Subject: CNC router for large panels

Hello,

We build woodworking machines and want to add a three-axis CNC router for joinery shops that cut long panels. Today they saw them in pieces and turn them by hand. We expect to sell 40 a year. The factory cost should stay below €60,000, without control cabinet, vacuum pump and dust extractor.

The table must be 6,000 x 1,500 mm and carry 100 kg a square metre. The cutter needs 6,200 x 1,600 x 300 mm of travel, so that it can run out past every edge. Rapid speeds are 60 m/min lengthwise and across, and 25 m/min vertically. We need a 9 kW, 24,000 rpm spindle for ISO 30 holders, 6 kg of tool with holder, and 500 N of cutting force. Spindle and axis motors together may be rated at 14 kW, on 380 V three-phase. Holes should lie within 0.3 mm of their place over 2 m.

Most boards are 1,220 mm wide and 12 to 30 mm thick, on an 18 mm spoilboard. One person must lay them square quickly, and nothing may then stand in the cutter's path. Boards down to 0.7 m long must hold without closing off the rest of the table by hand. Users' clamps fit DIN 650 slots, size 10.

The machine gets a bay 9 m long and 3 m wide, with 3 m of headroom. The crane lifts 4 t. The air is full of fine wood dust. On site there are a 110 mm vacuum pipe, a 60 mm extraction hose and air at 0.6 MPa. The cabinet's cables must unplug.

Our shop cuts, bends and welds steel and machines small parts. Its mills and furnace can't take long frames, and there is no money for casting patterns or moulds.

Regards,
Product management

## Design

**What a 6 m board in a 9 m bay decides**

Three load cases size the machine: 500 N at the cutter at the end of any travel, braking from 1 m/s at a limit switch, and coasting past it into the buffers. I estimate 630 kg of moving gantry, 130 kg of which is the head.

| Choice | Loser, at full size | Why it loses | Taken |
|---|---|---|---|
| Long motion | 6 m table under a fixed portal | Sweeps over 12 m | Gantry moves, table stands |
| Long drive | 40 mm ball screw, 6.6 m between bearings | Whirls at 15.1e7 x 35 / 6,600² = 121 rpm; a 40 mm lead gives 4.9 m/min | Rack and pinion |
| Drive sides | One side only | At 5 m/s², 3.15 kN x 0.96 m / 0.4 m = 7.6 kN of skewing couple on the guide blocks | A drive each side |
| Frame | Iron casting | Needs a pattern for 40 a year | Welded steel |
| Table | 30 mm aluminium plate | 730 kg, against 380 kg in laminate | Phenolic laminate |

**A bed that stays straight under the gantry**

Each side is a 300 x 200 x 8 box girder on five feet, 1,560 apart. With the head at one side a girder carries about 3.7 kN. At mid-span it sags 3,700 x 1,560³ / (48 x 210,000 x 98.8e6) = 0.014 mm.

The rails lie on the girders' sides, below the table, and leave the top free for loading. Rails and racks need straight seats, but welding distorts the frame and our mills are too short. So seats, ledges and table bearers are plain bars, welded on oversize. A jobbing works stress-relieves the bed and mills them all in one setting. The beam goes the same way.

**A beam that must not twist**

The cutter works up to 460 mm below the beam's middle, so torsion rules. An open channel of 8 mm plate, 350 high and 200 deep, with its ends held 2,036 apart, would let the tip move about 5 mm under 500 N, ignoring warping restraint. Closing the back cuts this to 0.005 mm. Hence a bent channel, with five ribs welded in before the back plate goes on.

**Force at each axis**

| Axis | Needed | Available |
|---|---|---|
| X | 500 x (800 + 960) / 1,920 = 458 N on the nearer rack | 4.8 N m x 10 x 0.94 / 0.0318 m = 1.4 kN a side |
| Y | 500 N | 3.2 N m likewise: 0.95 kN |
| Z | 66 kg x 9.81 + 500 = 1.15 kN | 3.2 N m x 0.9 x 2π / 0.01 m = 1.8 kN |

A pinion turn is 200 mm. Through 10:1 gearing, 3,000 rpm gives exactly 60 m/min. The X gearbox sees 45 N m of its rated 50. On Z, a 10 mm lead gives 25 m/min at 2,500 rpm, and a brake holds the slide when power fails. Preloaded rail blocks of sizes 30, 25 and 20 are rated 38.7, 26.5 and 17.8 kN.

At peak force both X drives brake 630 kg at 13 m/s². With 10 ms of delay the gantry stops in 47 mm, the rotors' inertia not counted, and 50 mm lie between switch and buffer; that thin margin, and the head's 33 of 35, are to be worked out with the rotors and then tested. If they don't hold, overruns and rails must grow. Coasting in, it gives two buffers 315 J. They yield 28 mm at about 11 kN each. With the head at one side, one may pass its rated 180 J; that needs its own sum, and larger buffers if so.

**Holding and squaring a board**

The table is ten plates, each a vacuum zone with its own valve. A middle zone has 0.54 m² of grid. At a friction of 0.3, 500 N needs 1.67 kN, or 3.1 kPa. The 110 mm header is anchored at the hanger nearest the pump, and rubber sleeves to the ducts take up its growth.

Fixed fences would stand in the cutter's way. Six air-driven pins rise 49 mm above the table, 31 above the spoilboard, and sink before the cut. Against the side pins, a 1,220 board covers the grid's whole width with 7 mm over at each edge. Four T-slots run the table's length, screwed to the steel bed at most 327 mm apart, so clamps don't pull on the laminate.

**Materials and processes at 40 a year**

| Pieces | Material | Process, and what it asks |
|---|---|---|
| Bed, uprights, beam | S235 | Sawn, laser-cut, bent, welded; tabs locate the beam's ribs |
| Seats, ledges, bearers | S235 flat | Milled and tapped after welding; 5 mm of stock on the seats |
| Covers, troughs, straps | DC01 sheet | Laser and bend; one thickness each |
| Saddle, deck, slide, tramming plate | 6061-T6 | Routed from tooling plate; flat shapes |
| Risers, screw supports, motor plate | 6061-T6 | Milled; dowel holes reamed together with the saddle |
| Drive plates, nut housing | S235 | Milled; the Z switches sense the steel housing |
| Table plates | Phenolic laminate | Routed |
| T-slots, strips, trims | 6063-T6 | Sawn and drilled; the strips are notched for the T-slots |
| Header, ducts | PVC | Sawn, bored, cemented |
| Dust hood, pinion guard | PA12 | Powder-printed; no mould |

Rails, racks, gearboxes, servos, ball screw, spindle, valves, chains and lubricator are bought.

**Leads, hoses and dust**

Three plug connectors face outward from a shut box on the far side. Fourteen leads run in a 42-link chain, low beside the bed and within the beam's overhang, so that the chain adds no width. A 17-link chain serves the head. A mast carries the dust hose, and its top stays at 2,720.

Guide blocks have wipers and metered oil. Sheet guards line the bed's edges, and air purges the spindle's nose.

**Assembly and service**

Level the bed, then fit rails, racks and header. Lower each table plate with its duct already strapped on. Run on the blocks, bolt up uprights and beam, square the gantry, and ream and dowel it. Drives slide into mesh along the teeth; slots and a jack screw set 0.1 mm of backlash. The long cable chain and the drive housings follow, then saddle, Z axis and spindle, and last the head's covers and the mast. Drive housings come off once the stop button's lead is unplugged; the other cables stay in place.

**Check against the brief**

| Target | Verdict |
|---|---|
| Table 6,000 x 1,500, 100 kg/m² | Met for strength: a mid-bay bearer, 20 x 30 over a 1,400 span, sees about 41 MPa of 235, dead weight included. Alone, it would sag 1.7 mm under the load; the laminate's help has to be worked out and tested, or the bearer deepened |
| Travel 6,200 x 1,600 x 300 | Met; the cutter's centre passes the ends by at least 15 and the sides by 50 |
| 60 and 25 m/min | 60 met at the motors' rated 3,000 rpm; 25 missed over the lowest 20 mm, see below |
| Spindle 9 kW, 24,000 rpm, ISO 30 | Met, bought to that rating |
| 6 kg tool, 500 N | Met by the drives' rated force; deflection at the cutter is to be tested |
| 14 kW | Met: 9 + 2 x 1.5 + 1 + 1 |
| 0.3 mm over 2 m | To be tested; backlash takes 0.1 at the rack and 0.05 in the gearbox. Heat adds 0.023 a kelvin, so the errors must be summed first |
| Boards 12 to 30 thick | Met; the cutter has 32 mm of flute, and 41 stand free below the collet nut |
| 1,220 boards squared, path clear | Met from a length of 695, as the nearest side pin stands 693 from the end pins' faces; shorter boards are set sideways by hand. So the pins take in the 0.7 m boards, by 7 mm |
| 0.7 m boards held | To be tested for leakage; the zone valves close off the rest |
| Size-10 clamps | Met: slots 10 wide over 16 x 7, as DIN 650 asks |
| Bay 9 x 3 m | Met: about 7.8 x 2.72 m, which leaves 0.28 m of width for the cable plugs |
| Headroom 3 m | Met: 2.72 m |
| Crane 4 t | Met: estimates run from 3.05 to 3.45 t |
| Dust | To be tested; the terminal boards lie open behind vents and need dust-tight covers |
| Site connections, cables that unplug | Met; the site's vacuum pipe needs a sleeve onto the header's open end |
| Shop limits | Met; bed and beam are milled outside |
| €60,000 | Not costed; welded frames, flat parts, shared drive pieces and no moulds serve it |

Trade-offs I accept, unless marked open:

- The side pins suit boards up to 1,360 wide. Wider ones are lined up by hand.
- The end zone's grid runs 34 mm past the end pins and will leak there. Open: the plate must lose its outermost groove.
- Only 5 mm lie between the lower Z switch and its buffer, and the switching delay alone uses 4.2 at full speed. So the control holds Z to 10 m/min over the last 20 above its lowest point, where the delay uses 1.7. This is open too: the buyer has yet to agree, or the range must start 5 higher, on a screw and saddle 5 longer.
- With a Y buffer pressed in 18 mm by the coasting head, the hood clears the drive housing by 13 mm.
- Tools are changed by hand.
- Outside milling adds transport and waiting time.

One thing I don't accept is a stop button that only cuts the drives. Only Z has a brake, so gantry and head would coast, at worst into their buffers, and could crush someone on the way. The stop buttons therefore open a safety relay in the cabinet that makes the X and Y drives brake to a stand; from full speed the gantry needs 1 / 13 = 0.08 s. A timer cuts their power after 0.5 s, even if a drive has failed to brake. Z is cut at once. The inverter brakes the spindle through a resistor in the cabinet, and a second timer cuts it after 10 s; whether the heaviest tool stands still by then is to be tested. The plug connectors have a loop of their own, which cuts all power without delay, so that no live contact parts.

A risk remains: if the mains fail or a plug is pulled during a move, gantry and head still coast and can crush someone. A drive that fails to brake can run on for 0.5 m before the timer cuts it, and then coasts too. Without power the cutter also runs down unbraked, and can cut someone who reaches under the hood. Neither may stay so at release: X and Y need brakes that close without power, and a fence, with gates that stay locked without power, must keep people out until all stands still.

design.py (build123d, millimetres) builds the pieces and their assembly, and ends with product, the parts list, where each made piece names the folder of its shop programs. Its other words: bodies: what moves as one, the first standing still; joins: how the copies of a body hold; joints: a tree, each at 0 in the pose drawn; stops: copies that meet at the end of a range; loops: pins that close a linkage; couples: gears, screws, belts and cables; cables: drawn only; order: each copy with the way it comes from, and how far; show: about six seconds of the product at work; carries: the load of its use; yearly: how many are made in a year; spec: the ratings, loads, sizes and flows of such a product; drives: what moves each axis; tools: tool points with their payload; unit: two parts of one bought reducer or screw; tolerances: datums, sizes and fits that matter, by piece. Part 1 of 5:

FILE: design.py
"""Long-bed moving-gantry CNC router for large panels. Its controller stands in a cabinet of its own and is left out."""
import math

from build123d import *


# ---------------------------------------------------------------- axes
BED_X = -440  # middle of the bed, from the middle of the table
GANTRY_X, HEAD_Y = -735, -285  # where the beam's middle and the tool stand
X_TRAVEL, Y_TRAVEL = 6200, 1600  # the cutter runs out past all four edges of the table
Z_DOWN, Z_UP = 60, 240  # it stops 5 above the table, in the spoilboard that lies under a panel
# A limit switch trips at each end of travel. From full speed, with 10 ms of delay, X stops in 47, Y in 33 and Z, going up, in 8.
X_OVERRUN, Y_OVERRUN, Z_OVERRUN = 50, 35, (5, 10)  # from switch to buffer; Z below and above

# ---------------------------------------------------------------- screws: cap heads of class 12.9, button heads of 10.9
PITCH = {3: 0.5, 4: 0.7, 5: 0.8, 6: 1, 8: 1.25, 10: 1.5, 12: 1.75, 16: 1.5, 20: 2.5}  # M16 is the fine thread of cable glands
CLEAR = {3: 3.2, 4: 4.5, 5: 5.5, 6: 6.6, 8: 9, 10: 11, 12: 13.5}
SINK = {5: (10, 5.5), 6: (11, 6.5), 8: (15, 9), 12: (20, 12.5)}  # counterbores for ISO 4762: diameter, depth
CAP_HEAD = {3: (5.5, 2.5), 4: (7, 3), 5: (8.5, 4), 6: (10, 5), 8: (13, 6), 10: (16, 8), 12: (18, 10)}  # diameter, key
BUTTON_HEAD = {5: (9.5, 2.75, 3), 6: (10.5, 3.3, 4), 8: (14, 4.4, 5)}  # ISO 7380: diameter, height, key
HEXAGON = {8: (13, 5.3, 6.8), 20: (30, 12.5, 18)}  # across flats, bolt head, nut
CLINCH = {4: (5.4, 7.9, 2), 5: (6.4, 8.7, 2), 6: (8.7, 11, 4)}  # self-clinching nuts: hole in the sheet, body and its height
DOWEL, DOWEL_SEAT = 10, 9.98  # ISO 2338 m6, and the reamed hole that it is pressed into
SHORT_DOWEL, LONG_DOWEL = 24, 40  # half of it stands out

# ---------------------------------------------------------------- guides
# Profile rails: width, height, waist, hole pitch, screw, hole, counterbore and its depth
RAIL = {30: (28, 26, 20.5, 80, 8, 9, 14, 12), 25: (23, 22, 16.6, 60, 6, 7, 11, 9), 20: (20, 17.5, 14.6, 60, 5, 6, 9.5, 8.5)}
# Their blocks: top and underside above the seat, width, length, length of the steel, holes along and across, thread depth
BLOCK = {30: (45, 6, 60, 97.4, 70, 40, 40, 10), 25: (40, 5.5, 48, 84, 58, 35, 35, 8), 20: (30, 4.6, 44, 77.5, 50.5, 36, 32, 6)}
SHOULDER = 2  # height of the edge that a rail or rack is pushed against
WELD_STOCK = 5  # on seats that are milled after welding, above their highest finished face
X_RAIL_L, X_RAIL_END, X_RAIL_Z = (4000, 2880), 3400, 620
X_SEAT = (2320, 45, 23)
Y_RAIL_L, Y_RAIL_Z = 2580, (1125, 1405)
Y_SEAT = (Y_RAIL_L, 35, 18)
Z_RAIL_L, Z_RAIL_Y, Z_RAIL_V = 660, 95, 340
RISER = (745, 25, 30)
RISER_DOWELS = (70, 610)  # above the saddle's lower edge

# ---------------------------------------------------------------- racks and drives
MODULE, TEETH, TOOTH_PITCH, BACKLASH = 2, 30, 20 / 3, 0.1  # helix 19.53 degrees, 200 mm a turn
HELIX = math.acos(math.pi * MODULE / TOOTH_PITCH)
FLANK = math.atan(math.tan(math.radians(20)) / math.cos(HELIX))
PINION_R, PINION_W, PINION_BORE = TEETH * TOOTH_PITCH / (2 * math.pi), 26, 22
SHRINK_FIT = 0.03  # the pinion goes on at 180 C and holds 280 N m by friction, against a peak of 134; key and retainer only back it up
RACK_W, RACK_HOLE_PITCH, RACK_HOLE_IN, RACK_SINK = 24, 125, 8, 7
RACK_L, SHORT_RACK_L, Y_RACK_L, X_RACKS = 1000, 500, 2480, 6  # the X racks are butted at a tooth gap; the Y rack is cut from one 3,000 length
MESH = RACK_W - MODULE + PINION_R  # from the rack's back to the pinion's axis
RACK_END, RACK_Z = 3500, 693
LEDGE_L, LEDGE_T, LEDGE_FRONT, LEDGE_BACK = 2250, 20, 17, 38
Y_RACK_X, Y_LEDGE_BACK = 55, 28  # back of the rack on the beam, and the ledge behind it
GEAR_RATIO, LEAD = 10, 10
GEARBOX_D, GEARBOX_L, GEARBOX_PILOT, GEARBOX_PCD = 90, 112, 68, 80
PINION_TOP, RETAINER, PINION_WASHER = -19, (32, 5), (8.4, 15, 0.8)  # the top is measured from the gearbox's face
PINION_GUARD, PINION_GUARD_FRONT, PINION_GUARD_GRIP, PINION_GUARD_SCREWS = (100, 69, 37), 27, 12, [(-40, -32), (40, -32)]
# Servos: frame, length, pilot, bolt circle, screw, flange, shaft length
X_SERVO, Y_SERVO, Z_SERVO = (110, 160, 95, 130, 8, 12, 40), (110, 140, 95, 130, 8, 12, 40), (80, 200, 70, 90, 5, 8, 35)
SERVO_SHAFT, ENCODER_L, PLUG_L, PLUGS_BACK = 19, 40, 35, (95, 65)
DRIVE_PLATE, DRIVE_PLATE_BACK, DRIVE_PLATE_R, DRIVE_SLOT = (190, 133, 16), 83, 6, 17
DRIVE_SCREWS = [(x, y) for x in (-76, 76) for y in (-15, -62)]
JACK_BLOCK, JACK_RISE, JACK_SCREWS = (60, 40, 12), 20, [(-20, 0), (20, 0)]

# ---------------------------------------------------------------- bed
BED_L, BED_W, BED_TOP = 7020, 1800, 740
GIRDER = (200, 300, 8)  # width, height, wall; butt-welded from two lengths
GIRDER_Y, GIRDER_LOW, CAP_T = (BED_W - GIRDER[0]) / 2, BED_TOP - GIRDER[1], 6
SPAN = BED_W - 2 * GIRDER[0]
CROSS_TUBE, END_TUBE = (100, 100, 5), (100, 50, 5)
END_TUBES_X, LOW_TUBE_Z = (-3895, -3460, -3020, 3000), 250
LEG_PITCH, LEG_W, LEG_T = 1560, 260, 8
FOOT_Z, FOOT_T, BOLT_IN = 100, 20, 55
FOOT_DROP = 45  # the bed's lower edge sweeps down to each foot
FOOT_WEB = [(-95, 0), (-45, -FOOT_DROP), (45, -FOOT_DROP), (95, 0)]
CORNER_WEB = [(-LEG_W / 2, 0), FOOT_WEB[1], (LEG_W / 2, -FOOT_DROP), (LEG_W / 2, 0)]
PAD_D, PAD_H, PAD_NECK, PAD_RIM, PAD_CUP = 110, 28, 50, 12, (21, 8)
LEVEL_BOLT, LEVEL_BOLT_L = 20, 140
SKIRT_T, SKIRT_IN, SKIRT_LIP = 4, 16, 32
MEMBER_TOE, MEMBER_SWEEP, MEMBER_RISE = 30, 300, 20  # the end's lower edge: its flat at the corner, its arc, and its middle above the skirts' edge
MEMBER_TOP, MEMBER_LIP = (200, SPAN - 2), (50, 1100)  # flanges: reach and length
RELIEF = (5, 15)  # width and depth of the bend reliefs beside them
STOP_BLOCK, STOP_X, STOP_Z, BUFFER_OUT = (25, 60, 56), 3480, 555, 28
STRIKER, STRIKER_SCREWS = (40, 50, 52), [(0, -13), (0, 13)]  # two M10 in line with the blow, 12 kN on the first
# Coasting in at 1 m/s, the gantry (315 J) presses its two buffers in by 28 with 11 kN each, and the head (65 J) its one by 18.
# The guide blocks are then still wholly on their rails, and the hood is 13 clear of the drive housing.
BUFFER, Z_BUFFER = (50, 80, 10, 24), (25, 20, 6, 12)  # diameter, height, stud and its length
FLAG = (90, 20, 10)  # it covers its switch until the buffer is fully pressed
GUARD_L, GUARD_T, GUARD_PITCH, GUARD_IN = 2340, 2, 585, 40
GUARD_LINE = [(20, 1), (-30, 1), (-57, 54)]
PAN, PAN_END = (920, 1676, 2), -3030
PAN_SCREWS_Y, PAN_SCREW_OFF, PAN_RIB = (-620, 0, 620), -30, (25, 10)

# ---------------------------------------------------------------- table
TABLE_L, TABLE_W, TABLE_TOP, TABLE_T = 6000, 1500, 800, 30
BAY, STRIP_W, TRIM_T = 585, 14, 5
STRIPS_X = [(STRIP_W - TABLE_L) / 2, *[k * BAY for k in range(-4, 5)], (TABLE_L - STRIP_W) / 2]
PLATE_PLAY = 0.6  # between a plate and its two cross strips
PLATE_L, END_PLATE_L = BAY - STRIP_W - PLATE_PLAY, STRIPS_X[-1] - STRIPS_X[-2] - STRIP_W - PLATE_PLAY
END_PLATE_X = (STRIPS_X[-1] + STRIPS_X[-2]) / 2
BAYS_X = [-END_PLATE_X, *[(k + 0.5) * BAY for k in range(-4, 4)], END_PLATE_X]
# Each T-slot is one track of the table's length, screwed to the steel bed at every cross strip and in the middle of every bay.
# A clamp that pulls 2 kN between two screws loads it with 80 MPa.
SLOT_PITCH, SLOT_W, SLOT_H, SLOT_FLOOR = 425, 22, 24, 4
SLOTS_Y = [k * SLOT_PITCH for k in (-1.5, -0.5, 0.5, 1.5)]
SLOT_THROAT, SLOT_ROOM, SLOT_ROOM_Z = 10, 16, (7, 14)  # DIN 650, size 10; the screws' heads lie in a channel under the T-nuts' way
SLOT_HALF = [(SLOT_W / 2, 0), (SLOT_W / 2, SLOT_H), (SLOT_THROAT / 2, SLOT_H), (SLOT_THROAT / 2, SLOT_ROOM_Z[1]), (SLOT_ROOM / 2, SLOT_ROOM_Z[1]),
             (SLOT_ROOM / 2, SLOT_ROOM_Z[0]), (SLOT_THROAT / 2, SLOT_ROOM_Z[0]), (SLOT_THROAT / 2, SLOT_FLOOR)]
SLOT_SECTION = SLOT_HALF + [(-y, z) for y, z in reversed(SLOT_HALF)]
SLOT_PLAY, SLOT_HOLE, SLOT_SCREWS = 0.4, 5.8, [(x, 0) for x in sorted(STRIPS_X + BAYS_X)]  # ISO 273, coarse
BEARER, MID_BEARER = (1510, 70, 30), (1480, 20, 30)
PLATE_SCREWS_Y, PLATE_SCREW_OFF, PLATE_SINK, TABLE_WASHER = (-710, 0, 710), 22, 12, (6.4, 12, 1.6)
GRID, GROOVE, GRID_ROWS, PORT_D = 50, 6, 8, 30  # vacuum grid
PLATE_GRID, END_PLATE_GRID = (11, -75), (12, -200)  # grooves along the plate, place of its ports
CELLS_Y = (-SLOT_PITCH, 0, SLOT_PITCH)
SHEET_STOP = (30, 50, 34)  # these corner blocks stop the spoilboard only, and end 1 under the cutter's lowest point
# The panel is laid against six pins that rise through holes in the spoilboard to 49 above the table, and sink before the cut.
PANEL_W, PIN_D, PIN_PLAY, PIN_STROKE = 1220, 12, 0.2, 50  # a standard panel against the side pins covers the whole grid
SIDE_PIN, END_PINS, PIN_BAYS = (170, (PANEL_W + PIN_D) / 2), [(250, SLOT_PITCH), (250, -SLOT_PITCH)], (0, 2, 5, 7)  # on their plates
PIN_CYLINDER, PIN_FLANGE, PIN_SCREW_PITCH, PIN_PISTON = (45, 45, 93), (80, 45, 8), 64, (32, 14)
PIN_PORTS_Z, PIN_PORT_OUT, PIN_TEE = (-20, -60, -84), 32, 16  # air to sink it, its switch, air to raise it
DUCT, DUCT_L, SPIGOT_D = (60, 40, 2.5), 1060, 40
PORT_SEAL, SEAL_GAP = (90, 50, 10), 7  # the foam is squeezed 30%
DUCT_Z = TABLE_TOP - TABLE_T - SEAL_GAP - DUCT[1]
STRAP, STRAP_PLAY, STRAP_SCREW_PITCH, STRAPS_Y = (110, 20, 2), 0.6, 90, (-SLOT_PITCH, -70, 70, SLOT_PITCH)  # four draw each duct up to its plate
HEADER_D, HEADER_WALL, HEADER_Z, HEADER_X = 110, 4, 500, (-3400, 2560)  # the pump's hose goes on its open end
HANGER_T, HANGER_W = 5, 150
ANCHOR, ANCHOR_SCREWS = (140, 8, 40), [(-50, 65), (50, 65)]  # a flange holds the header at the pump's end: width, thickness, collar
CEMENT_DEEP, CEMENT_PLAY, BRANCH, BRANCH_D = 26, 0.1, (100, 90), 52  # ISO 727 socket for 40, on a saddle
VALVE_L, COIL_Z, COIL_OUT, PILOT_OUT, GLAND_OUT = 54, 27, 185, 160, 32
TAIL_L, TAIL_FLANGE, SLEEVE = 28, (50, 90, 5), (48, 75)  # a rubber sleeve joins valve and duct, and takes up weld error and the header's growth

# ---------------------------------------------------------------- uprights: u along the bed, v above the X rail, w outward from the blocks
UPRIGHT_Y = BED_W / 2 + X_SEAT[2] + BLOCK[30][0]
UPRIGHT_W, UPRIGHT_TOP = 100, 450
X_BLOCKS_U, DRIVE_U = (-230, 170), 265
STRIKER_U = STOP_X - BUFFER[1] - X_OVERRUN - (X_TRAVEL + STRIKER[1]) / 2
BLOCK_PLATE, FLOOR_V, SOLE_V, WEB_T = (710, 150, 21), 60, -45, 10
CHEEK_T = 12
CHEEK = [(-375, SOLE_V), (385, SOLE_V), (385, 99), (165, 99), (165, 446), (-215, 446), (-355, 240)]
RIM_T, RIM_LINE = 8, [(-349, FLOOR_V), (-349, 238), (-212, 440), (-165, 440)]  # the far upright's knee
NEAR_SLOPE, NEAR_HEEL, NEAR_BACK, NEAR_RIM_U = 20, -350, -300, -291  # the near upright's rear edge leans; where its cheek, its block plate and its rim begin
NEAR_LEAN = math.tan(math.radians(NEAR_SLOPE))
NEAR_CHEEK = [(NEAR_HEEL, SOLE_V), *CHEEK[1:5], (NEAR_HEEL + (CHEEK[4][1] - SOLE_V) * NEAR_LEAN, CHEEK[4][1])]
UPRIGHT_CAP, RIBS_U = (330, UPRIGHT_W, 25), (-90, 160)
RIB_H = UPRIGHT_TOP - UPRIGHT_CAP[2] - FLOOR_V
NEAR_RIM_L = math.hypot(RIB_H, RIB_H * NEAR_LEAN)
SHELF, JACK_V = (25, UPRIGHT_W, 42), 90
BEAM_BOLTS, BEAM_DOWELS = [(x, y) for x in (-140, 140) for y in (-29, 29)], [(-140, 0), (140, 0)]
X_SWITCHES_U, SWITCH_L, SWITCH_GAP, SWITCH_HOLE, SWITCH_SINK = (80, 130), 85, 2, 12.5, (25, 5)  # its two nuts set the gap
SWITCH_LEAD_W, SWITCH_LEAD_V, OIL_DRIP = 65, 170, (-60, 33)  # ways of the switch leads and the oil line
HOUSING_U, HOUSING_V, HOUSING_W, HOUSING_T, LID_T = (40, 390), (195, 397), (-34, 282), 1.5, 8
LID_CORNER, LID_SCREW = (168, 84), (365, 94)  # u and w; the lid leaves the servo free to be lifted
CHEEK_FACE = UPRIGHT_W + CHEEK_T
HOUSING_TAB, HOUSING_SCREWS_V, HOUSING_SCREWS_W = 20, (225, 360), (150, 240)
BRACKET_T, BRACKET_V, BRACKET_SCREWS = 5, (-40, 260), [(360, -15), (360, 75)]
BUTTON_AT = (275, 232)  # v and w of the stop button
BOARD, BOARD_HOLES, STANDOFF_H = (90, 64, 1.6), [(x, y) for x in (-40, 40) for y in (-12, 26)], 8
BOARD_AT, TERMINALS = (108, 250), [(12, 30), (-31, -30), (-9, -30), (10, -30), (31, -30)]  # the multicore, then four plugs
OILER_AT, OILER_SCREWS, OILER = (228, 143), [(x, y) for x in (-50, 50) for y in (-50, 50)], (105, 105, 165)  # pump height, tank diameter and height
INLET_AT, OIL_HOLE_AT, RISE_AT = (100, 190), (310, 170), (216, 230)  # cable and oil ways in the lids
INLET, OIL_HOLE, RISE = (40, 36), 30, (36, 134)  # width, and straight length of the slots

# ---------------------------------------------------------------- beam
BEAM, BEAM_L, BEAM_FOOT_T = (200, 350, 8), 2640, 20
BEAM_LOW = X_RAIL_Z + UPRIGHT_TOP + BEAM_FOOT_T
BEAM_TOP = BEAM_LOW + BEAM[1]
BEAM_RIBS_Y, BEAM_RIB_T = [k * (UPRIGHT_Y + UPRIGHT_W / 2) / 2 for k in range(-2, 3)], 8
RIB_EAR, RIB_TAB, RIB_TABS_Z, WELD_GAP = 20, 50, (-90, 90), 0.5  # ears and tabs locate each rib in the channel and in its back
PLUG_HOLE, BEAM_PLUG_V = 25, 50
LUG = (50, 40, 22)  # lifting lug: width, height, eye
Y_STOP_X, Y_SWITCH_X, Y_SWITCH_Y = -50, -12, 110

# ---------------------------------------------------------------- cable ways
TROUGH_T = 3
LINK, LINK_BAR, LINK_PLAY = 90, 24, 0.2  # energy chains
# Height outside and inside, side plate, pin, and from the clamp to the first pin.
# The X chain carries itself over 4 m with its 1.5 kg/m of leads; its longest free run is 3.3 m, and sags 26.
LINK_SIZE = {"X": (84, 56, 6, 30, 70), "Y": (36, 26, 3, 12, 50)}
BEND_HINGES, CHAIN_RISE = 5, 252  # hinges in the half turn; moving end above fixed end
LINK_TURN = 180 / BEND_HINGES
LAST_SLOPE = math.asin(1 / math.tan(math.radians(LINK_TURN / 2)) - CHAIN_RISE / LINK)  # the last link dips to the moving end
CHAIN = {"X": (184, 20, 17), "Y": (100, 8, 4)}  # inside width, links in the lower and in the upper run
OVERLAP = {axis: (upper - lower + math.cos(LAST_SLOPE)) * LINK for axis, (_, lower, upper) in CHAIN.items()}  # from moving to fixed end
X_TROUGH, X_TROUGH_Y, X_TROUGH_Z, X_TROUGHS_X = (1850, 260, 100), 1170, 160, (-1540, -3390)  # they end at -4315, the chain's lower run at -4190
TROUGH_ARMS_X, TROUGH_ARM, TROUGH_SCREW_Y = (0, 420, 840), (420, 40, 5), 114
GUSSET, GUSSET_T = [(0, 0), (150, 0), (150, 10), (10, 235), (0, 235)], 8  # over each trough arm
BOX_X, BOX_OUT, BOX, BOX_T, BOX_FOOT, BOX_RIM = BED_X, 30, (260, 320, 175), 4, 45, 6  # a shut box in line with the trough, 60 under the tow arm
BOX_HATCH, BOX_LID, BOX_GASKET, BOX_GASKET_GAP = (170, 230), (230, 290, 3), 3, 2
BOX_LID_SCREWS = [(x, y) for x in (-103, 0, 103) for y in (-133, 0, 133) if x or y]
ENTRY, ENTRY_CUT, ENTRY_SCREWS = (226, 44, 14), (186, 22), [(x, y) for x in (-105, 105) for y in (-12, 12)]
GLAND, GLAND_L, GLANDS = 16, 28, [(100 - 40 * k, 72) for k in range(6)]
SOCKETS_X, SOCKET_Z, SOCKET_CUT, SOCKET_SCREWS = (88, 26, -36), 92, (35, 112), [(x, y) for x in (-16, 16) for y in (-65, 65)]  # size 24 B
SOCKET_BACK, SOCKET_PINS = 14, [(x, 12 * k - 42) for k in range(8) for x in (8, -8)]
Y_TROUGH_Y, Y_TROUGH_W, Y_TROUGH_H, Y_TROUGH_Z = (-1320, 1050), 200, (130, 70), 1092
Y_TROUGH_SCREWS, Y_TROUGH_SCREW_V = [-1220 + 420 * k for k in range(6)], 110
TROUGH_END_V, TROUGH_END_T, Y_CLAMP_Y = (-30, 280), 4, -122
DROP_AT, DROP = (-165, -1098), (46, 130)  # slot in the trough over the near drive
LANE, CLAMP_H, CLAMP_T, CLAMP_END, CLAMP_BITE = 12, 12, 15, 12, 0.4
LEAD_BEND = 4  # bend radius of fixed leads and tubes, in diameters
# Diameters, lane by lane: Y motor and encoder, Z motor and encoder, head signals, spindle, air; motor, encoder and signals near, then far; earth
LEADS = [10, 7, 10, 7, 8, 13, 8, 10, 7, 8, 10, 7, 8, 6]
Y_LANES_X, NEAR_LANES_X, OIL_LANE_X = -181, -263, -283
# Each clamp: its leads, their places, its screws and their thread. The Y chain takes oil and earth side by side, then the first seven leads.
CLAMP = {"X": (LEADS, [k * LANE for k in range(7, -8, -1) if k], (-96, 0, 96), 5),
         "Y": ([4, 6, *LEADS[:7]], [-46.5, -39.5, *[(k - 2.5) * LANE for k in range(7)]], (-54, 54), 4)}
X_TOW_T, X_TOW_V, X_TOW_SCREWS = 8, X_TROUGH_Z + TROUGH_T + CHAIN_RISE - X_RAIL_Z, [(307, -68), (343, -68)]
Y_TOW_T, Y_TOW_SCREWS = 6, [(-82, Y_CLAMP_Y - 12), (-82, Y_CLAMP_Y + 12)]
EARTH_Z, EARTH_BOSS, EARTH_WASHER, EARTH_LUG = 490, (40, 30, 15), (6.4, 11, 0.7), (1, 26, 5)  # lug: thickness, length, height of its barrel's axis
BOX_EARTH, UPRIGHT_EARTH, BEAM_EARTH, DECK_EARTH = (20, 102), (10, -68), (1170, 1200), (-78, 48)  # M6 threads with a bare spot round them

# ---------------------------------------------------------------- central lubrication
OIL_TUBE, NIPPLE_L = 4, 12
METER_PITCH, METER_TOP, MANIFOLD, MANIFOLD_PORT = 16, 30, (-12, 8, 16), 10  # the bar's two edges from its bore, and its thickness
UPRIGHT_MANIFOLD_AT, HEAD_MANIFOLD_AT, SLIDE_MANIFOLD_AT = (0, SWITCH_LEAD_V), (-68, 540), (0, 405)
BLOCK_OIL_OFF, DECK_SLOT_X, DECK_SLOT, DECK_DRIP, NUT_OIL_HOLE, NUT_OIL_PORT = 76, 146, (64, 12), (33, -105), (-66, 391), (12, -38, 6)

# ---------------------------------------------------------------- head: v above the saddle's lower edge
SADDLE, SADDLE_Z = (300, 755, 25), 1095
SADDLE_X = BEAM[0] / 2 + Y_SEAT[2] + BLOCK[25][0]
Y_BLOCKS = [(y, z - SADDLE_Z) for y in (-100, 100) for z in Y_RAIL_Z]
DECK_BACK, DECK_T, DECK_WINDOW, DECK_WINDOW_R, DECK_SCREWS_Y = -95, 20, 120, 8, (-132, -55, 55, 132)
DECK_Z = BEAM_TOP + LEDGE_T + PINION_W - PINION_TOP
SCREW_X, SCREW_Z, SCREW_D, SCREW_L = SADDLE_X + SADDLE[2] + 30, 1750, 25, 420  # ball screw, from its upper shoulder
JOURNAL, JOURNAL_L, LOCK_THREAD, STUB, STUB_L = 20, 53, 15, 17, 25
BEARING, BEARING_PROUD = (20, 42, 12), 0.6  # 6004 and 7004; the pair stands proud of its seat, so that the cap clamps it
NUT_D, NUT_L, NUT_FLANGE, NUT_PCD, NUT_Z = 40, 85, (62, 48, 12), 51, 1475
NUT_BORE = NUT_D + 0.6  # the nut finds the screw's line before its flange is tightened
NUT_SCREWS = [(NUT_PCD / 2 * math.cos(math.radians(a)), NUT_PCD / 2 * math.sin(math.radians(a))) for a in (45, 90, 135, 225, 270, 315)]
NUT_HOUSING, NUT_HOUSING_SCREWS = (56, 112, 60), [(y, z) for y in (-42, 42) for z in (-45, -15)]
SUPPORT, SUPPORT_LIP, LOWER_SUPPORT_H, SUPPORT_SCREW_Y, Z_BUFFER_Y = (58, 136), 5, 25, 56, 44
SUPPORT_DOWEL_Y, MOTOR_PLATE_DOWEL_Y = 41, 77  # dowels put both bearings and the motor on one line, parallel to the rails
BEARING_CAP, BEARING_CAP_SCREWS = (56, 76, 10), [(x, y) for x in (-19, 19) for y in (-29, 29)]  # its screws are tightened crosswise to 2 N m
SPACER, SPACER_BORE, LOCK_NUT, COUPLING = (27, 15), 20.5, (32, 11), (40, 50, 55)  # coupling: diameter, length, height above the shoulder
MOTOR_PLATE, MOTOR_PLATE_SCREWS_Y = (98, 220, 15), (-95, -58, 58, 95)
Z_SWITCHES, SHORT_SWITCH_L = [(-40, NUT_Z + Z_UP - SADDLE_Z), (-40, NUT_Z - NUT_HOUSING[2] - Z_DOWN - SADDLE_Z)], 45  # both see the steel nut housing
HEAD_BOARD_AT, HEAD_BOARD, HEAD_BOARD_HOLES = (78, 540), (130, 64, 1.6), [(x, y) for x in (-60, 60) for y in (-12, 26)]
HEAD_TERMINALS = {"multicore": (22, 30), "spindle": (-30, 30), **{name: (17 * k - 51, -30) for k, name in enumerate(("Y plus", "lift", "button", "release", "Y minus", "Z top", "Z bottom"))}}
AIR_VALVES_AT, REGULATOR_AT = [(-10, 715), (112, 690)], (-105, 650)  # one valve releases the tool, the other lifts the hood
REGULATOR, REGULATOR_PORTS, REGULATOR_TOP = (46, 30, 18), [(-10, -5), (10, -5)], 30
SLIDE, SLIDE_R, Z_BLOCKS = (240, 425, 25), 8, [(y, v) for y in (-Z_RAIL_Y, Z_RAIL_Y) for v in (130, 370)]
SLIDE_X = SADDLE_X + SADDLE[2] + RISER[2] + BLOCK[20][0]
TRAM, TRAM_SCREWS = (190, 385, 15), [(y, v) for y in (-82, 82) for v in (35, 195, 305)]
TRAM_DOWELS = [(82, 90), (-82, 270)]  # reamed through plate and slide once the spindle stands square
SPINDLE_BODY, NOSE, SPINDLE_TOP, SPINDLE_PLUG, NOSE_Z = (144, 142, 390), (100, 110), (120, 70), (24, 44, 20), 980
SPINDLE_SCREWS = [(y, v) for y in (-45, 45) for v in (60, 160, 260)]
TOOL_X = SLIDE_X + SLIDE[2] + TRAM[2] + SPINDLE_BODY[0] / 2
TAPER, TOOL_L, CUTTER_D = (31.75, 48.4), 115, 12  # ISO 30, 7:24
HOOD_D, HOOD_H, HOOD_WALL, HOOD_ROOF, BRISTLES = 136, 90, 3, 5, 35
HOOD_DROP = 80
LIFTER, LIFTER_PLATE, LIFTER_RODS, LIFTER_ROD, LIFTER_PISTON = (54, 21, 140), (54, 20, 10), [(-12, 0), (12, 0)], 8, (16, 10)  # inside the spindle cover
LIFTER_BORE_Z, LIFTER_SCREWS_Z, LIFTER_PORT, HOOD_EAR, HOOD_SCREWS = 30, (20, 135), 12, 8, [(-21, 0), (21, 0)]
HOOD_REACH, HOOD_TURN, HOOD_DUCT, HOOD_SPIGOT, HOSE_D = 150, 26, 68, (50, 72), 63
COVER_T, COVER_DEEP, COVER_H, COVER_SLANT = 1.5, 165, 535, (80, 270)
COVER_SCREWS_V, COVER_WINDOW, COVER_INLET = (70, 230), (60, 170, 125), 126
RELEASE_AT = (-60, 495)  # the button that lets the tool go, within reach of the hand that holds it
SIDE_T, SIDE_Z = 3, 1490
SIDE = [(-222, 8), (232, 8), (232, 290), (258, 310), (258, 545), (-230, 545), (-282, 190)]
SIDE_SCREWS_V, SIDE_SCREWS_X = (470, 700), (10, 110)
ROOF_T, BAR, TOP_BARS_X, ROOF_INLET = 1.5, 20, (-110, 40), (-180, -80)
MAST_T, MAST_LIP = 5, 30
MAST = [(-15, 260), (145, 260), (145, 555), (90, 555), (90, 1230), (55, 1230), (-15, 1080)]
MAST_SCREWS = [(x, v) for x in (5, 110) for v in (290, 490)]
MAST_HEAD = (350, 105)
STUB_TUBE, STUB_AT, STUB_TILT, HOSE_ARM_T = (60, 2, 200), (115, 1080), 24, 5  # the extractor's hose goes on the stub's free end
CONDUIT_D, FITTING_THREAD, FITTING_H = 54, 50, 45

# ---------------------------------------------------------------- the valves that release the tool and lift the hood, G1/8
AIR_D = 9.728  # thread of supply and outlet, major diameter
AIR_DE = 9.728  # thread of the exhausts, G1/8, major diameter
AIR_DEEP = 8  # thread depth
AIR_BODY = 44  # length of the metal body
AIR_TALL = 27  # the body, from port face to port face
AIR_W = 18  # thickness
AIR_OUTLETS = [0]  # outlet A along x
AIR_SUPPLY = -8.0  # supply P along x
AIR_EXHAUSTS = [8.0]  # exhaust R along x
AIR_PILOT = 12  # length of the pilot block by the coil
AIR_COVER = 5  # length of the block at the other end
AIR_COIL = 26  # coil, length and height
AIR_COILS = [1]  # coils: 1 at +x, -1 at -x
AIR_HOLE = 3.3  # mounting hole
AIR_HX = 17.5  # mounting holes, each side of the middle
AIR_HY = 9.0  # mounting holes, from the spool's axis towards the outlets; negative towards the supply
AIR_PITCH, PUSH_IN, PUSH_IN_BRANCH = 0.907, 32, (16, 20)  # length of a fitting; height and reach of a branch

# ================================================================ features
LOW, HIGH = (Align.CENTER, Align.CENTER, Align.MIN), (Align.CENTER, Align.CENTER, Align.MAX)


def level(z):
    return Plane.XY.offset(z)


def across(x):
    return Plane.YZ.offset(x)


def along(y):
    return Plane.XZ.offset(-y)


def row(count, pitch, y=0):
    return [((k - (count - 1) / 2) * pitch, y) for k in range(count)]


def corners(pcd):
    """Four holes on a bolt circle."""
    return [(x * pcd / math.sqrt(8), y * pcd / math.sqrt(8)) for x in (-1, 1) for y in (-1, 1)]


def around(centres, spots):
    return [(a + x, b + y) for a, b in centres for x, y in spots]


def slab(x0, x1, y0, y1, z0, z1, mode=Mode.ADD):
    with Locations(((x0 + x1) / 2, (y0 + y1) / 2, (z0 + z1) / 2)):
        Box(x1 - x0, y1 - y0, z1 - z0, mode=mode)


def post(d, z0, z1, mode=Mode.ADD):
    with Locations((0, 0, z0)):
        Cylinder(d / 2, z1 - z0, align=LOW, mode=mode)


def holes(face, spots, d, depth):
    """Holes into a face; a negative depth goes along its normal."""
    with Locations(face), Locations(*spots):
        Cylinder(d / 2, abs(depth), align=HIGH if depth > 0 else LOW, mode=Mode.SUBTRACT)


def tapped(face, spots, m, depth):
    """Blind threads, drilled two pitches deeper."""
    holes(face, spots, m, depth)
    holes(face, spots, round(m - PITCH[m] + 0.01, 1), depth + math.copysign(2 * PITCH[m], depth))


def counterbored(face, spots, m, depth, sink=None):
    holes(face, spots, CLEAR[m], depth)
    holes(face, spots, SINK[m][0], math.copysign(sink or SINK[m][1], depth))


def outline(plane, points, radius=0):
    with BuildSketch(plane) as sketch:
        with BuildLine():
            Polyline(*points, close=True)
        make_face()
        if radius:
            fillet(sketch.vertices(), radius)
    return sketch.sketch


def window(plane, spots, width, height, radius, depth, turn=0):
    with BuildSketch(plane) as sketch, Locations(*spots):
        if 2 * radius < height:
            RectangleRounded(width, height, radius, rotation=turn)
        else:
            SlotOverall(width, height, rotation=turn)
    extrude(sketch.sketch, -depth, mode=Mode.SUBTRACT)


def hexagon(flats, z0, z1, mode=Mode.ADD):
    with BuildSketch(level(z0)) as sketch:
        RegularPolygon(flats / 2, 6, major_radius=False)
    extrude(sketch.sketch, z1 - z0, mode=mode)


def bend_radius(t):
    return t if t < 3 else 1.5 * t


def bent(plane, line, t, length):
    """Sheet bent along its middle line, from the plane along the normal."""
    with BuildSketch(plane) as section:
        with BuildLine():
            FilletPolyline(*line, radius=bend_radius(t) + t / 2)
        trace(line_width=t)
    extrude(section.sketch, length, dir=plane.z_dir)


def round_tips(part, t, axis, radius):
    """Rounds the corners of a sheet that stand furthest along the axis."""
    fillet(part.edges().filter_by(lambda e: abs(e.length - t) < 0.01).group_by(axis)[-1], radius)


def box_tube(section, length):
    """Hollow section along x, about its middle."""
    width, height, wall = section
    with BuildSketch(Plane.YZ) as sketch:
        RectangleRounded(width, height, 2 * wall)
        RectangleRounded(width - 2 * wall, height - 2 * wall, wall, mode=Mode.SUBTRACT)
    extrude(sketch.sketch, length / 2, both=True)


def lead_in(part, d, z, size=0.5):
    """Chamfers the mouth of the bore d at height z."""
    chamfer([e for e in part.edges().filter_by(GeomType.CIRCLE) if abs(2 * e.radius - d) < 0.01 and abs(e.arc_center.Z - z) < 0.01], size)


def dowel_holes(face, spots, d, depth):
    """Reamed holes with a lead-in; a negative depth goes along the face's normal."""
    holes(face, spots, d, depth)
    with Locations(face), Locations(*spots):
        Cone(d / 2 + 0.5, d / 2, 0.5, rotation=(180 * (depth > 0), 0, 0), align=LOW, mode=Mode.SUBTRACT)


def rail_holes(size, length):
    return row(length // RAIL[size][3], RAIL[size][3])


def block_holes(size, upright=False):
    a, b = BLOCK[size][5:7]
    return [(y * b / 2, x * a / 2) if upright else (x * a / 2, y * b / 2) for x in (-1, 1) for y in (-1, 1)]


def rack_holes(length):
    return [(length / 2 - (k + 0.5) * RACK_HOLE_PITCH, -RACK_HOLE_IN) for k in range(round(length / RACK_HOLE_PITCH))]


def plate_screws(length):
    return [(s * ((length + PLATE_PLAY + STRIP_W) / 2 - PLATE_SCREW_OFF), y) for s in (-1, 1) for y in PLATE_SCREWS_Y]


def manifold_screws(outlets):
    return row(2, outlets * METER_PITCH, -6)


# ================================================================ bed
def make_girder():
    with BuildPart() as girder:
        box_tube(GIRDER, BED_L / 2)
        holes(level(GIRDER[1] / 2), row(6, GUARD_PITCH, GUARD_IN - GIRDER[0] / 2), 5, GIRDER[2])  # M5 for the chip guards
    return girder.part


def make_girder_cap():
    with BuildPart() as cap:
        with BuildSketch():
            RectangleRounded(GIRDER[0] - 4, GIRDER[1] - 4, 2 * GIRDER[2] - 2)
        extrude(amount=CAP_T)
    return cap.part


def make_cross_tube():
    with BuildPart() as tube:
        box_tube(CROSS_TUBE, SPAN)
        holes(level(-CROSS_TUBE[1] / 2), [(SPAN / 4, 0)], 7, -CROSS_TUBE[2])  # vent
    return tube.part


def make_end_tube():
    with BuildPart() as tube:
        box_tube(END_TUBE, SPAN)
        holes(level(END_TUBE[1] / 2), [(y, -PAN_SCREW_OFF) for y in PAN_SCREWS_Y], 5, END_TUBE[2])  # M5 for the pan
    return tube.part


def make_bearer():
    with BuildPart() as bearer:
        Box(*BEARER, align=LOW)
        tapped(level(BEARER[2]), [(y, 0) for y in SLOTS_Y], 5, 12)
        tapped(level(BEARER[2]), [(y, s * PLATE_SCREW_OFF) for y in PLATE_SCREWS_Y for s in (-1, 1)], 6, 15)
    return bearer.part


def make_mid_bearer():
    with BuildPart() as bearer:
        Box(*MID_BEARER, align=LOW)
        tapped(level(MID_BEARER[2]), [(y, 0) for y in SLOTS_Y], 5, 12)
    return bearer.part


def make_leg():
    x, y = (LEG_W - LEG_T) / 2, GIRDER[0] / 2
    with BuildPart() as leg:
        bent(Plane.XY, [(-x, -y), (-x, y - LEG_T / 2), (x, y - LEG_T / 2), (x, -y)], LEG_T, GIRDER_LOW - FOOT_Z - FOOT_T)
    return leg.part


def make_foot_plate():
    with BuildPart() as plate:
        Box(LEG_W, GIRDER[0], FOOT_T, align=LOW)
        fillet(plate.edges().filter_by(Axis.Z), 5)
        holes(level(FOOT_T), [(0, BOLT_IN - GIRDER[0] / 2)], LEVEL_BOLT, FOOT_T)  # M20
    return plate.part


def make_foot_web():
    with BuildPart() as web:
        extrude(outline(Plane.XY, FOOT_WEB), LEG_T)
    return web.part


def make_corner_web():
    with BuildPart() as web:
        extrude(outline(Plane.XY, CORNER_WEB), LEG_T)
    return web.part


def make_levelling_pad():
    with BuildPart() as pad:
        section = [(0, 0), (PAD_D / 2, 0), (PAD_D / 2, PAD_RIM), (PAD_NECK / 2, PAD_H), (0, PAD_H)]
        revolve(outline(Plane.XZ, section), Axis.Z)
        holes(level(PAD_H), [(0, 0)], *PAD_CUP)
    return pad.part


def make_skirt():
    length, mid = LEG_PITCH - LEG_W, SKIRT_T / 2
    with BuildPart() as skirt:
        bent(across(-length / 2), [(mid, GIRDER_LOW - FOOT_Z), (mid, mid), (SKIRT_T - SKIRT_LIP, mid)], SKIRT_T, length)
    return skirt.part


def make_end_member():
    """One flush face across the bed: it covers the end legs, and its lower edge sweeps down to both feet."""
    half, top, mid, (wide, deep) = BED_W / 2, GIRDER_LOW - FOOT_Z, SKIRT_T / 2, RELIEF
    toe, crown = half - MEMBER_TOE, half - MEMBER_TOE - MEMBER_SWEEP
    with BuildPart() as member:
        with BuildSketch(Plane.YZ):
            with BuildLine():
                Polyline((-toe, -FOOT_DROP), (-half, -FOOT_DROP), (-half, top), (half, top), (half, -FOOT_DROP), (toe, -FOOT_DROP))
                Line((-crown, MEMBER_RISE), (crown, MEMBER_RISE))
                for s in (-1, 1):
                    TangentArc((s * crown, MEMBER_RISE), (s * toe, -FOOT_DROP), tangent=(s, 0))
            make_face()
        extrude(amount=SKIRT_T)
        for (reach, length), z, s in ((MEMBER_TOP, top, -1), (MEMBER_LIP, MEMBER_RISE, 1)):
            slab(0, SKIRT_T, -length / 2, length / 2, z - deep, z + deep, Mode.SUBTRACT)
            bent(along(length / 2), [(-reach, z + s * mid), (mid, z + s * mid), (mid, z + 2 * s * deep)], SKIRT_T, length)
            window(across(SKIRT_T), row(2, length + wide, z), 2 * deep, wide, wide / 2, SKIRT_T, 90)
    return member.part


def rail_seat(size, bar, thread):
    """A bar with a milled seat, a shoulder and a thread for each hole of the rail."""
    length, width, thick = bar
    Box(length, width, thick + SHOULDER, align=LOW)
    slab(-length / 2, length / 2, -RAIL[size][0] / 2, width / 2, thick, thick + SHOULDER, Mode.SUBTRACT)
    tapped(level(thick), rail_holes(size, length), RAIL[size][4], thread)


def make_x_rail_seat():
    with BuildPart() as seat:
        rail_seat(30, X_SEAT, 14)
    return seat.part


def make_y_rail_seat():
    with BuildPart() as seat:
        rail_seat(25, Y_SEAT, 10)
    return seat.part


def rack_ledge(length, back, spots):
    """The rack's back lies on y = 0."""
    slab(-length / 2, length / 2, -LEDGE_FRONT, back, 0, LEDGE_T + SHOULDER)
    slab(-length / 2, length / 2, -LEDGE_FRONT, 0, LEDGE_T, LEDGE_T + SHOULDER, Mode.SUBTRACT)
    tapped(level(LEDGE_T), spots, 6, 11)


def make_x_rack_ledge():
    with BuildPart() as ledge:
        rack_ledge(LEDGE_L, LEDGE_BACK, rack_holes(LEDGE_L))
    return ledge.part


def make_y_rack_ledge():
    with BuildPart() as ledge:
        rack_ledge(Y_RACK_L, Y_LEDGE_BACK, rack_holes(Y_RACK_L))
    return ledge.part


def make_stop_block():
    thick, width, height = STOP_BLOCK
    with BuildPart() as block:
        slab(0, thick, -width / 2, width / 2, 0, height)
        holes(across(0), [(0, BUFFER_OUT)], BUFFER[2], -thick)  # M10 for the buffer
    return block.part


def make_switch_flag():
    with BuildPart() as flag:
        Box(*FLAG, align=LOW)
    return flag.part


def make_earth_boss():
    with BuildPart() as boss:
        Box(*EARTH_BOSS, align=LOW)
        holes(level(EARTH_BOSS[2]), [(0, 0)], 6, EARTH_BOSS[2])  # M6; its face stays bare
    return boss.part


def make_chip_guard():
    with BuildPart() as guard:
        bent(across(0.5 - GUARD_L / 2), GUARD_LINE, GUARD_T, GUARD_L - 1)
        round_tips(guard, GUARD_T, Axis.Z, 10)
        holes(level(GUARD_T), row(4, GUARD_PITCH), CLEAR[6], GUARD_T)
    return guard.part


PAN_X = PAN_END - PAN[0] / 2
PAN_SCREWS = [(x + PAN_SCREW_OFF - PAN_X, y) for x in END_TUBES_X[:-1] for y in PAN_SCREWS_Y]


def make_pan():
    with BuildPart() as pan:
        Box(*PAN, align=LOW)
        fillet(pan.edges().filter_by(Axis.Z), 5)
        holes(level(PAN[2]), PAN_SCREWS, CLEAR[6], PAN[2])
    return pan.part


def make_pan_rib():
    with BuildPart() as rib:
        Box(PAN[0], *PAN_RIB, align=LOW)
        holes(level(PAN_RIB[1]), PAN_SCREWS[1::3], CLEAR[6], PAN_RIB[1])
    return rib.part


# ================================================================ table and vacuum
def table_plate(length, grooves, port_x):
    """One vacuum zone: three gridded cells between the T-slots, each with its port."""
    Box(length, TABLE_W, TABLE_T, align=LOW)
    with Locations(*[(0, y, TABLE_T) for y in SLOTS_Y]):
        Box(length, SLOT_W + SLOT_PLAY, SLOT_H, align=HIGH, mode=Mode.SUBTRACT)
    holes(level(TABLE_T), [(port_x, y) for y in CELLS_Y], PORT_D, TABLE_T)
    holes(level(TABLE_T), plate_screws(length) + [(0, y) for y in SLOTS_Y], CLEAR[6], TABLE_T)
    holes(level(TABLE_T), plate_screws(length), TABLE_WASHER[1] + 2, PLATE_SINK)
    tapped(level(0), around([(port_x, y) for y in STRAPS_Y], row(2, STRAP_SCREW_PITCH)), 5, -12)
    with BuildSketch() as cell:
        RectangleRounded((grooves - 1) * GRID + GROOVE, (GRID_ROWS - 1) * GRID + GROOVE, GROOVE / 2)
        with Locations(*[(x, y) for x, _ in row(grooves - 1, GRID) for y, _ in row(GRID_ROWS - 1, GRID) if (x, y) != (port_x, 0)]):
            Rectangle(GRID - GROOVE, GRID - GROOVE, mode=Mode.SUBTRACT)
    grid = extrude(cell.sketch, -GROOVE, mode=Mode.PRIVATE)
    with Locations(*[(0, y, TABLE_T) for y in CELLS_Y]):
        add(grid, mode=Mode.SUBTRACT)


def make_table_plate():
    with BuildPart() as plate:
        table_plate(PLATE_L, *PLATE_GRID)
    return plate.part


def make_end_table_plate():
    with BuildPart() as plate:
        table_plate(END_PLATE_L, *END_PLATE_GRID)
    return plate.part


def pin_holes(pins, screws):
    """The plate guides each locating pin, and carries its cylinder."""
    holes(level(TABLE_T), pins, PIN_D + PIN_PLAY, TABLE_T)
    tapped(level(0), around(pins, screws), 6, -14)


def make_pin_table_plate():
    with BuildPart() as plate:
        table_plate(PLATE_L, *PLATE_GRID)
        pin_holes([SIDE_PIN], row(2, PIN_SCREW_PITCH))
    return plate.part


def make_pin_end_plate():
    with BuildPart() as plate:
        table_plate(END_PLATE_L, *END_PLATE_GRID)
        pin_holes(END_PINS, [spot[::-1] for spot in row(2, PIN_SCREW_PITCH)])
    return plate.part


def make_cross_strip():
    with BuildPart() as strip:
        Box(TABLE_W, STRIP_W, TABLE_T, align=LOW)
        with Locations(*[(y, 0, TABLE_T) for y in SLOTS_Y]):  # the T-slots run through, and their screws hold the strip
            Box(SLOT_W + SLOT_PLAY, STRIP_W, SLOT_H, align=HIGH, mode=Mode.SUBTRACT)
        holes(level(TABLE_T), [(y, 0) for y in SLOTS_Y], SLOT_HOLE, TABLE_T)
        for s in (-1, 1):
            tapped(across(s * TABLE_W / 2), [(0, TABLE_T / 2)], 5, s * 14)
    return strip.part


def make_t_slot():
    with BuildPart() as slot:
        extrude(outline(Plane.YZ, SLOT_SECTION), TABLE_L / 2, both=True)
        holes(level(SLOT_FLOOR), SLOT_SCREWS, SLOT_HOLE, SLOT_FLOOR)
    return slot.part


def make_table_trim():
    with BuildPart() as trim:
        Box(TABLE_L, TABLE_T, TRIM_T, align=LOW)
        holes(level(TRIM_T), [(x, 0) for x in STRIPS_X], CLEAR[5], TRIM_T)
    return trim.part


def make_sheet_stop():
    with BuildPart() as stop:
        Box(*SHEET_STOP, align=LOW)
        counterbored(level(SHEET_STOP[2]), [(0, 0)], 6, SHEET_STOP[2], SHEET_STOP[2] - TABLE_T + PLATE_SINK)
    return stop.part


def make_zone_duct():
    with BuildPart() as duct:
        box_tube(DUCT, DUCT_L)
        holes(level(DUCT[1] / 2), [(y, 0) for y in CELLS_Y], PORT_D, DUCT[2])
        holes(level(-DUCT[1] / 2), [(0, 0)], SPIGOT_D, -DUCT[2])
    return duct.part


def make_duct_strap():
    length, width, thick = STRAP
    side, top, low = (DUCT[0] + STRAP_PLAY + thick) / 2, -thick / 2, -SEAL_GAP - DUCT[1] - thick / 2
    with BuildPart() as strap:
        bent(along(width / 2), [(-length / 2, top), (-side, top), (-side, low), (side, low), (side, top), (length / 2, top)], thick, width)
        holes(level(0), row(2, STRAP_SCREW_PITCH), CLEAR[6], thick)
    return strap.part


PORTS_X = [-END_PLATE_X - END_PLATE_GRID[1], *[x + PLATE_GRID[1] for x in BAYS_X[1:-1]], END_PLATE_X + END_PLATE_GRID[1]]


def make_vacuum_header():
    with BuildPart() as header:
        with BuildSketch(across(HEADER_X[0])):
            Circle(HEADER_D / 2)
            Circle(HEADER_D / 2 - HEADER_WALL, mode=Mode.SUBTRACT)
        extrude(amount=HEADER_X[1] - HEADER_X[0])
        holes(level(HEADER_D / 2), [(x, 0) for x in PORTS_X], SPIGOT_D, HEADER_D / 4)
    return header.part


def make_header_hanger():
    with BuildPart() as hanger:
        with BuildSketch():
            Circle(HANGER_W / 2)
            Rectangle(HANGER_W, BED_TOP - CROSS_TUBE[1] - HEADER_Z, align=(Align.CENTER, Align.MIN))
            with Locations((0, 0.5)):  # the pipe lies on the bottom of the eye
                Circle(HEADER_D / 2 + 0.5, mode=Mode.SUBTRACT)
        extrude(amount=HANGER_T)
        holes(level(HANGER_T), ANCHOR_SCREWS, 6, HANGER_T)  # M6
    return hanger.part


# ================================================================ cable ways
ARM_TO_TROUGH = X_TROUGH_Y - BED_W / 2 + SKIRT_IN
TROUGH_SCREWS = [(x, s * TROUGH_SCREW_Y) for x in TROUGH_ARMS_X for s in (-1, 1)]
BOX_SCREWS = [(s * (BOX[0] + BOX_FOOT) / 2, t * TROUGH_SCREW_Y - BOX_OUT) for s in (-1, 1) for t in (-1, 1)]
ENTRY_AT = (-BOX_OUT, TROUGH_T + LINK_SIZE["X"][0] / 2)
X_TOW_U = (X_TOW_SCREWS[0][0] + X_TOW_SCREWS[1][0]) / 2
X_TOW_REACH = X_TROUGH_Y - UPRIGHT_Y - BLOCK_PLATE[2]
Y_TOW_DROP = DECK_Z + DECK_T - Y_TROUGH_Z - TROUGH_T - CHAIN_RISE
X_FIXED_END, Y_FIXED_END = GANTRY_X - X_TOW_U - OVERLAP["X"] - X_TROUGHS_X[0], HEAD_Y + Y_CLAMP_Y - OVERLAP["Y"]  # along their troughs


def make_trough_arm():
    length, leg, wall = TROUGH_ARM
    with BuildPart() as arm:
        slab(0, length, 0, leg, 0, wall)
        slab(0, length, 0, wall, 0, leg)
        holes(level(wall), [(ARM_TO_TROUGH + s * TROUGH_SCREW_Y, leg / 2) for s in (-1, 1)], 5, wall)  # M5
    return arm.part


def make_gusset():
    with BuildPart() as gusset:
        extrude(outline(Plane.XY, GUSSET), GUSSET_T)
    return gusset.part

def make_x_trough():
    length, width, height = X_TROUGH
    y, mid = (width - TROUGH_T) / 2, TROUGH_T / 2
    with BuildPart() as trough:
        bent(across(0.5 - length / 2), [(-y, height), (-y, mid), (y, mid), (y, height)], TROUGH_T, length - 1)
        round_tips(trough, TROUGH_T, Axis.Z, 10)
        holes(level(TROUGH_T), TROUGH_SCREWS, CLEAR[6], TROUGH_T)
        holes(level(TROUGH_T), [(X_FIXED_END, y) for y in CLAMP["X"][2]], CLINCH[5][0], TROUGH_T)
    return trough.part


def make_box_base():
    """Floor and long walls of the connector box; the sockets look outward, away from the chain."""
    length, width, height = BOX
    y, mid = (width - BOX_T) / 2, BOX_T / 2
    with BuildPart() as base:
        bent(across(-length / 2 - BOX_FOOT), [(-y, height + BOX_RIM), (-y, mid), (y, mid), (y, height + BOX_RIM)], BOX_T, length + 2 * BOX_FOOT)
        round_tips(base, BOX_T, Axis.Z, 15)
        sockets = [(x, SOCKET_Z) for x in SOCKETS_X]
        window(along(width / 2), sockets, *SOCKET_CUT, 2, -BOX_T)
        holes(along(width / 2), around(sockets, SOCKET_SCREWS), 4, -BOX_T)  # M4
        holes(level(BOX_T), BOX_SCREWS, CLEAR[6], BOX_T)
        holes(level(BOX_T), GLANDS, GLAND, BOX_T)  # M16 x 1.5
        holes(level(BOX_T), [BOX_EARTH], 6, BOX_T)  # M6
    return base.part


def make_connector_box():
    """Top and ends; it is welded into its base all round."""
    length, width, height = BOX
    x, top = (length - BOX_T) / 2, height - BOX_T / 2
    with BuildPart() as box:
        bent(along(width / 2 - BOX_T), [(-x, BOX_T), (-x, top), (x, top), (x, BOX_T)], BOX_T, width - 2 * BOX_T)
        round_tips(box, BOX_T, -Axis.Z, bend_radius(BOX_T))
        window(level(height), [(0, 0)], *BOX_HATCH, 10, BOX_T)
        holes(level(height), BOX_LID_SCREWS, 5, BOX_T)  # M5
        window(across(-length / 2), [ENTRY_AT], *ENTRY_CUT, 4, -BOX_T)
        holes(across(-length / 2), around([ENTRY_AT], ENTRY_SCREWS), 4, -BOX_T)  # M4
    return box.part


def box_cover(thick):
    with BuildSketch() as sketch:
        RectangleRounded(*BOX_LID[:2], 10)
    extrude(sketch.sketch, thick)
    holes(level(thick), BOX_LID_SCREWS, CLEAR[5], thick)


def make_box_lid():
    with BuildPart() as lid:
        box_cover(BOX_LID[2])
    return lid.part


def make_box_gasket():
    with BuildPart() as gasket:
        box_cover(BOX_GASKET)
        window(level(BOX_GASKET), [(0, 0)], *BOX_HATCH, 10, BOX_GASKET)
    return gasket.part


def cable_clamp(leads, lanes, screws, m):
    """One of two like steel halves that grip the cables side by side; 100 N on each cable bows it by a third of its bite at most."""
    half = screws[-1] + CLAMP_END / 2
    slab(-half, half, -CLAMP_H, 0, -CLAMP_T / 2, CLAMP_T / 2)
    for x, d in zip(lanes, leads):
        holes(level(CLAMP_T / 2), [(x, 0)], d - CLAMP_BITE, CLAMP_T)
    holes(along(0), [(x, 0) for x in screws], CLEAR[m], -CLAMP_H)


def make_x_cable_clamp():
    with BuildPart() as clamp:
        cable_clamp(*CLAMP["X"])
    return clamp.part


def make_y_cable_clamp():
    with BuildPart() as clamp:
        cable_clamp(*CLAMP["Y"])
    return clamp.part


def make_x_tow_arm():
    mid, shelf = X_TOW_T / 2, X_TOW_V - X_TOW_T / 2
    with BuildPart() as arm:
        bent(across(X_TOW_U - 30), [(SOLE_V - 11, mid), (shelf, mid), (shelf, X_TOW_REACH + 108)], X_TOW_T, 60)
        holes(level(X_TOW_T), X_TOW_SCREWS, CLEAR[6], X_TOW_T)
        holes(along(X_TOW_V), [(X_TOW_U, X_TOW_REACH + w) for w in CLAMP["X"][2]], 5, -X_TOW_T)  # M5
    return arm.part


def make_y_trough():
    mid, lanes = TROUGH_T / 2, Y_LANES_X + BEAM[0] / 2
    line = [(-mid, Y_TROUGH_H[0]), (-mid, mid), (mid - Y_TROUGH_W, mid), (mid - Y_TROUGH_W, Y_TROUGH_H[1])]
    with BuildPart() as trough:
        bent(along(Y_TROUGH_Y[1]), line, TROUGH_T, Y_TROUGH_Y[1] - Y_TROUGH_Y[0])
        holes(across(0), [(y, Y_TROUGH_SCREW_V) for y in Y_TROUGH_SCREWS], CLEAR[6], TROUGH_T)
        holes(level(TROUGH_T), [(lanes + x, Y_FIXED_END) for x in CLAMP["Y"][2]], CLINCH[4][0], TROUGH_T)
        window(level(TROUGH_T), [DROP_AT], sum(DROP), DROP[0], DROP[0] / 2, TROUGH_T, 90)
    return trough.part


def make_trough_end():
    with BuildPart() as end:
        slab(-Y_TROUGH_W, 0, *TROUGH_END_V, 0, TROUGH_END_T)
        fillet(end.edges().filter_by(Axis.Z), 8)
        holes(level(TROUGH_END_T), [(-Y_TROUGH_W / 2, sum(TROUGH_END_V) / 2)], PLUG_HOLE, TROUGH_END_T)  # for a blanking plug
    return end.part


def make_y_tow_arm():
    mid, web, shelf = Y_TOW_T / 2, -BEAM[0] / 2 - 8, -Y_TOW_DROP - Y_TOW_T / 2
    with BuildPart() as arm:
        bent(along(Y_CLAMP_Y + 23), [(Y_TOW_SCREWS[0][0] + 12, mid), (web, mid), (web, shelf), (Y_LANES_X - 62, shelf)], Y_TOW_T, 46)
        holes(level(Y_TOW_T), Y_TOW_SCREWS, CLEAR[6], Y_TOW_T)
        holes(level(-Y_TOW_DROP), [(Y_LANES_X + x, Y_CLAMP_Y) for x in CLAMP["Y"][2]], 4, Y_TOW_T)  # M4
    return arm.part


# ================================================================ uprights
DRIVE_Y = BED_W / 2 + LEDGE_BACK + MESH
X_BLOCK_SCREWS = around([(u, 0) for u in X_BLOCKS_U], block_holes(30))
X_BLOCK_DOWELS = [(u, (BLOCK[30][2] + DOWEL) / 2) for u in X_BLOCKS_U]  # they rest on the blocks' reference sides
X_SWITCHES = [(u, STOP_Z - X_RAIL_Z) for u in X_SWITCHES_U]
X_STRIKERS = row(2, 2 * STRIKER_U, STOP_Z - X_RAIL_Z)
TAB_SCREWS = [(HOUSING_TAB, v) for v in HOUSING_SCREWS_V]
WALL_SCREWS = [(v, 20) for v in HOUSING_SCREWS_V]
END_SCREWS = [(HOUSING_SCREWS_V[0], w) for w in HOUSING_SCREWS_W]


def block_plate(back):
    length, height, thick = BLOCK_PLATE
    slab(back, length / 2, FLOOR_V - height, FLOOR_V, 0, thick)
    holes(level(thick), X_BLOCK_SCREWS, CLEAR[8], thick)
    holes(level(thick), X_SWITCHES, SWITCH_HOLE, thick)
    holes(level(thick), around(X_STRIKERS, [spot[::-1] for spot in STRIKER_SCREWS]), CLEAR[10], thick)
    holes(level(thick), [(u + BLOCK_OIL_OFF, 0) for u in X_BLOCKS_U], SWITCH_HOLE, thick)  # oil lines
    dowel_holes(level(0), X_BLOCK_DOWELS, DOWEL_SEAT, -thick)


def make_near_block_plate():
    with BuildPart() as plate:
        block_plate(NEAR_BACK)
    return plate.part


def make_block_plate():
    length, _, thick = BLOCK_PLATE
    with BuildPart() as plate:
        block_plate(-length / 2)
        holes(level(thick), [*X_TOW_SCREWS, UPRIGHT_EARTH], 6, thick)  # M6
    return plate.part
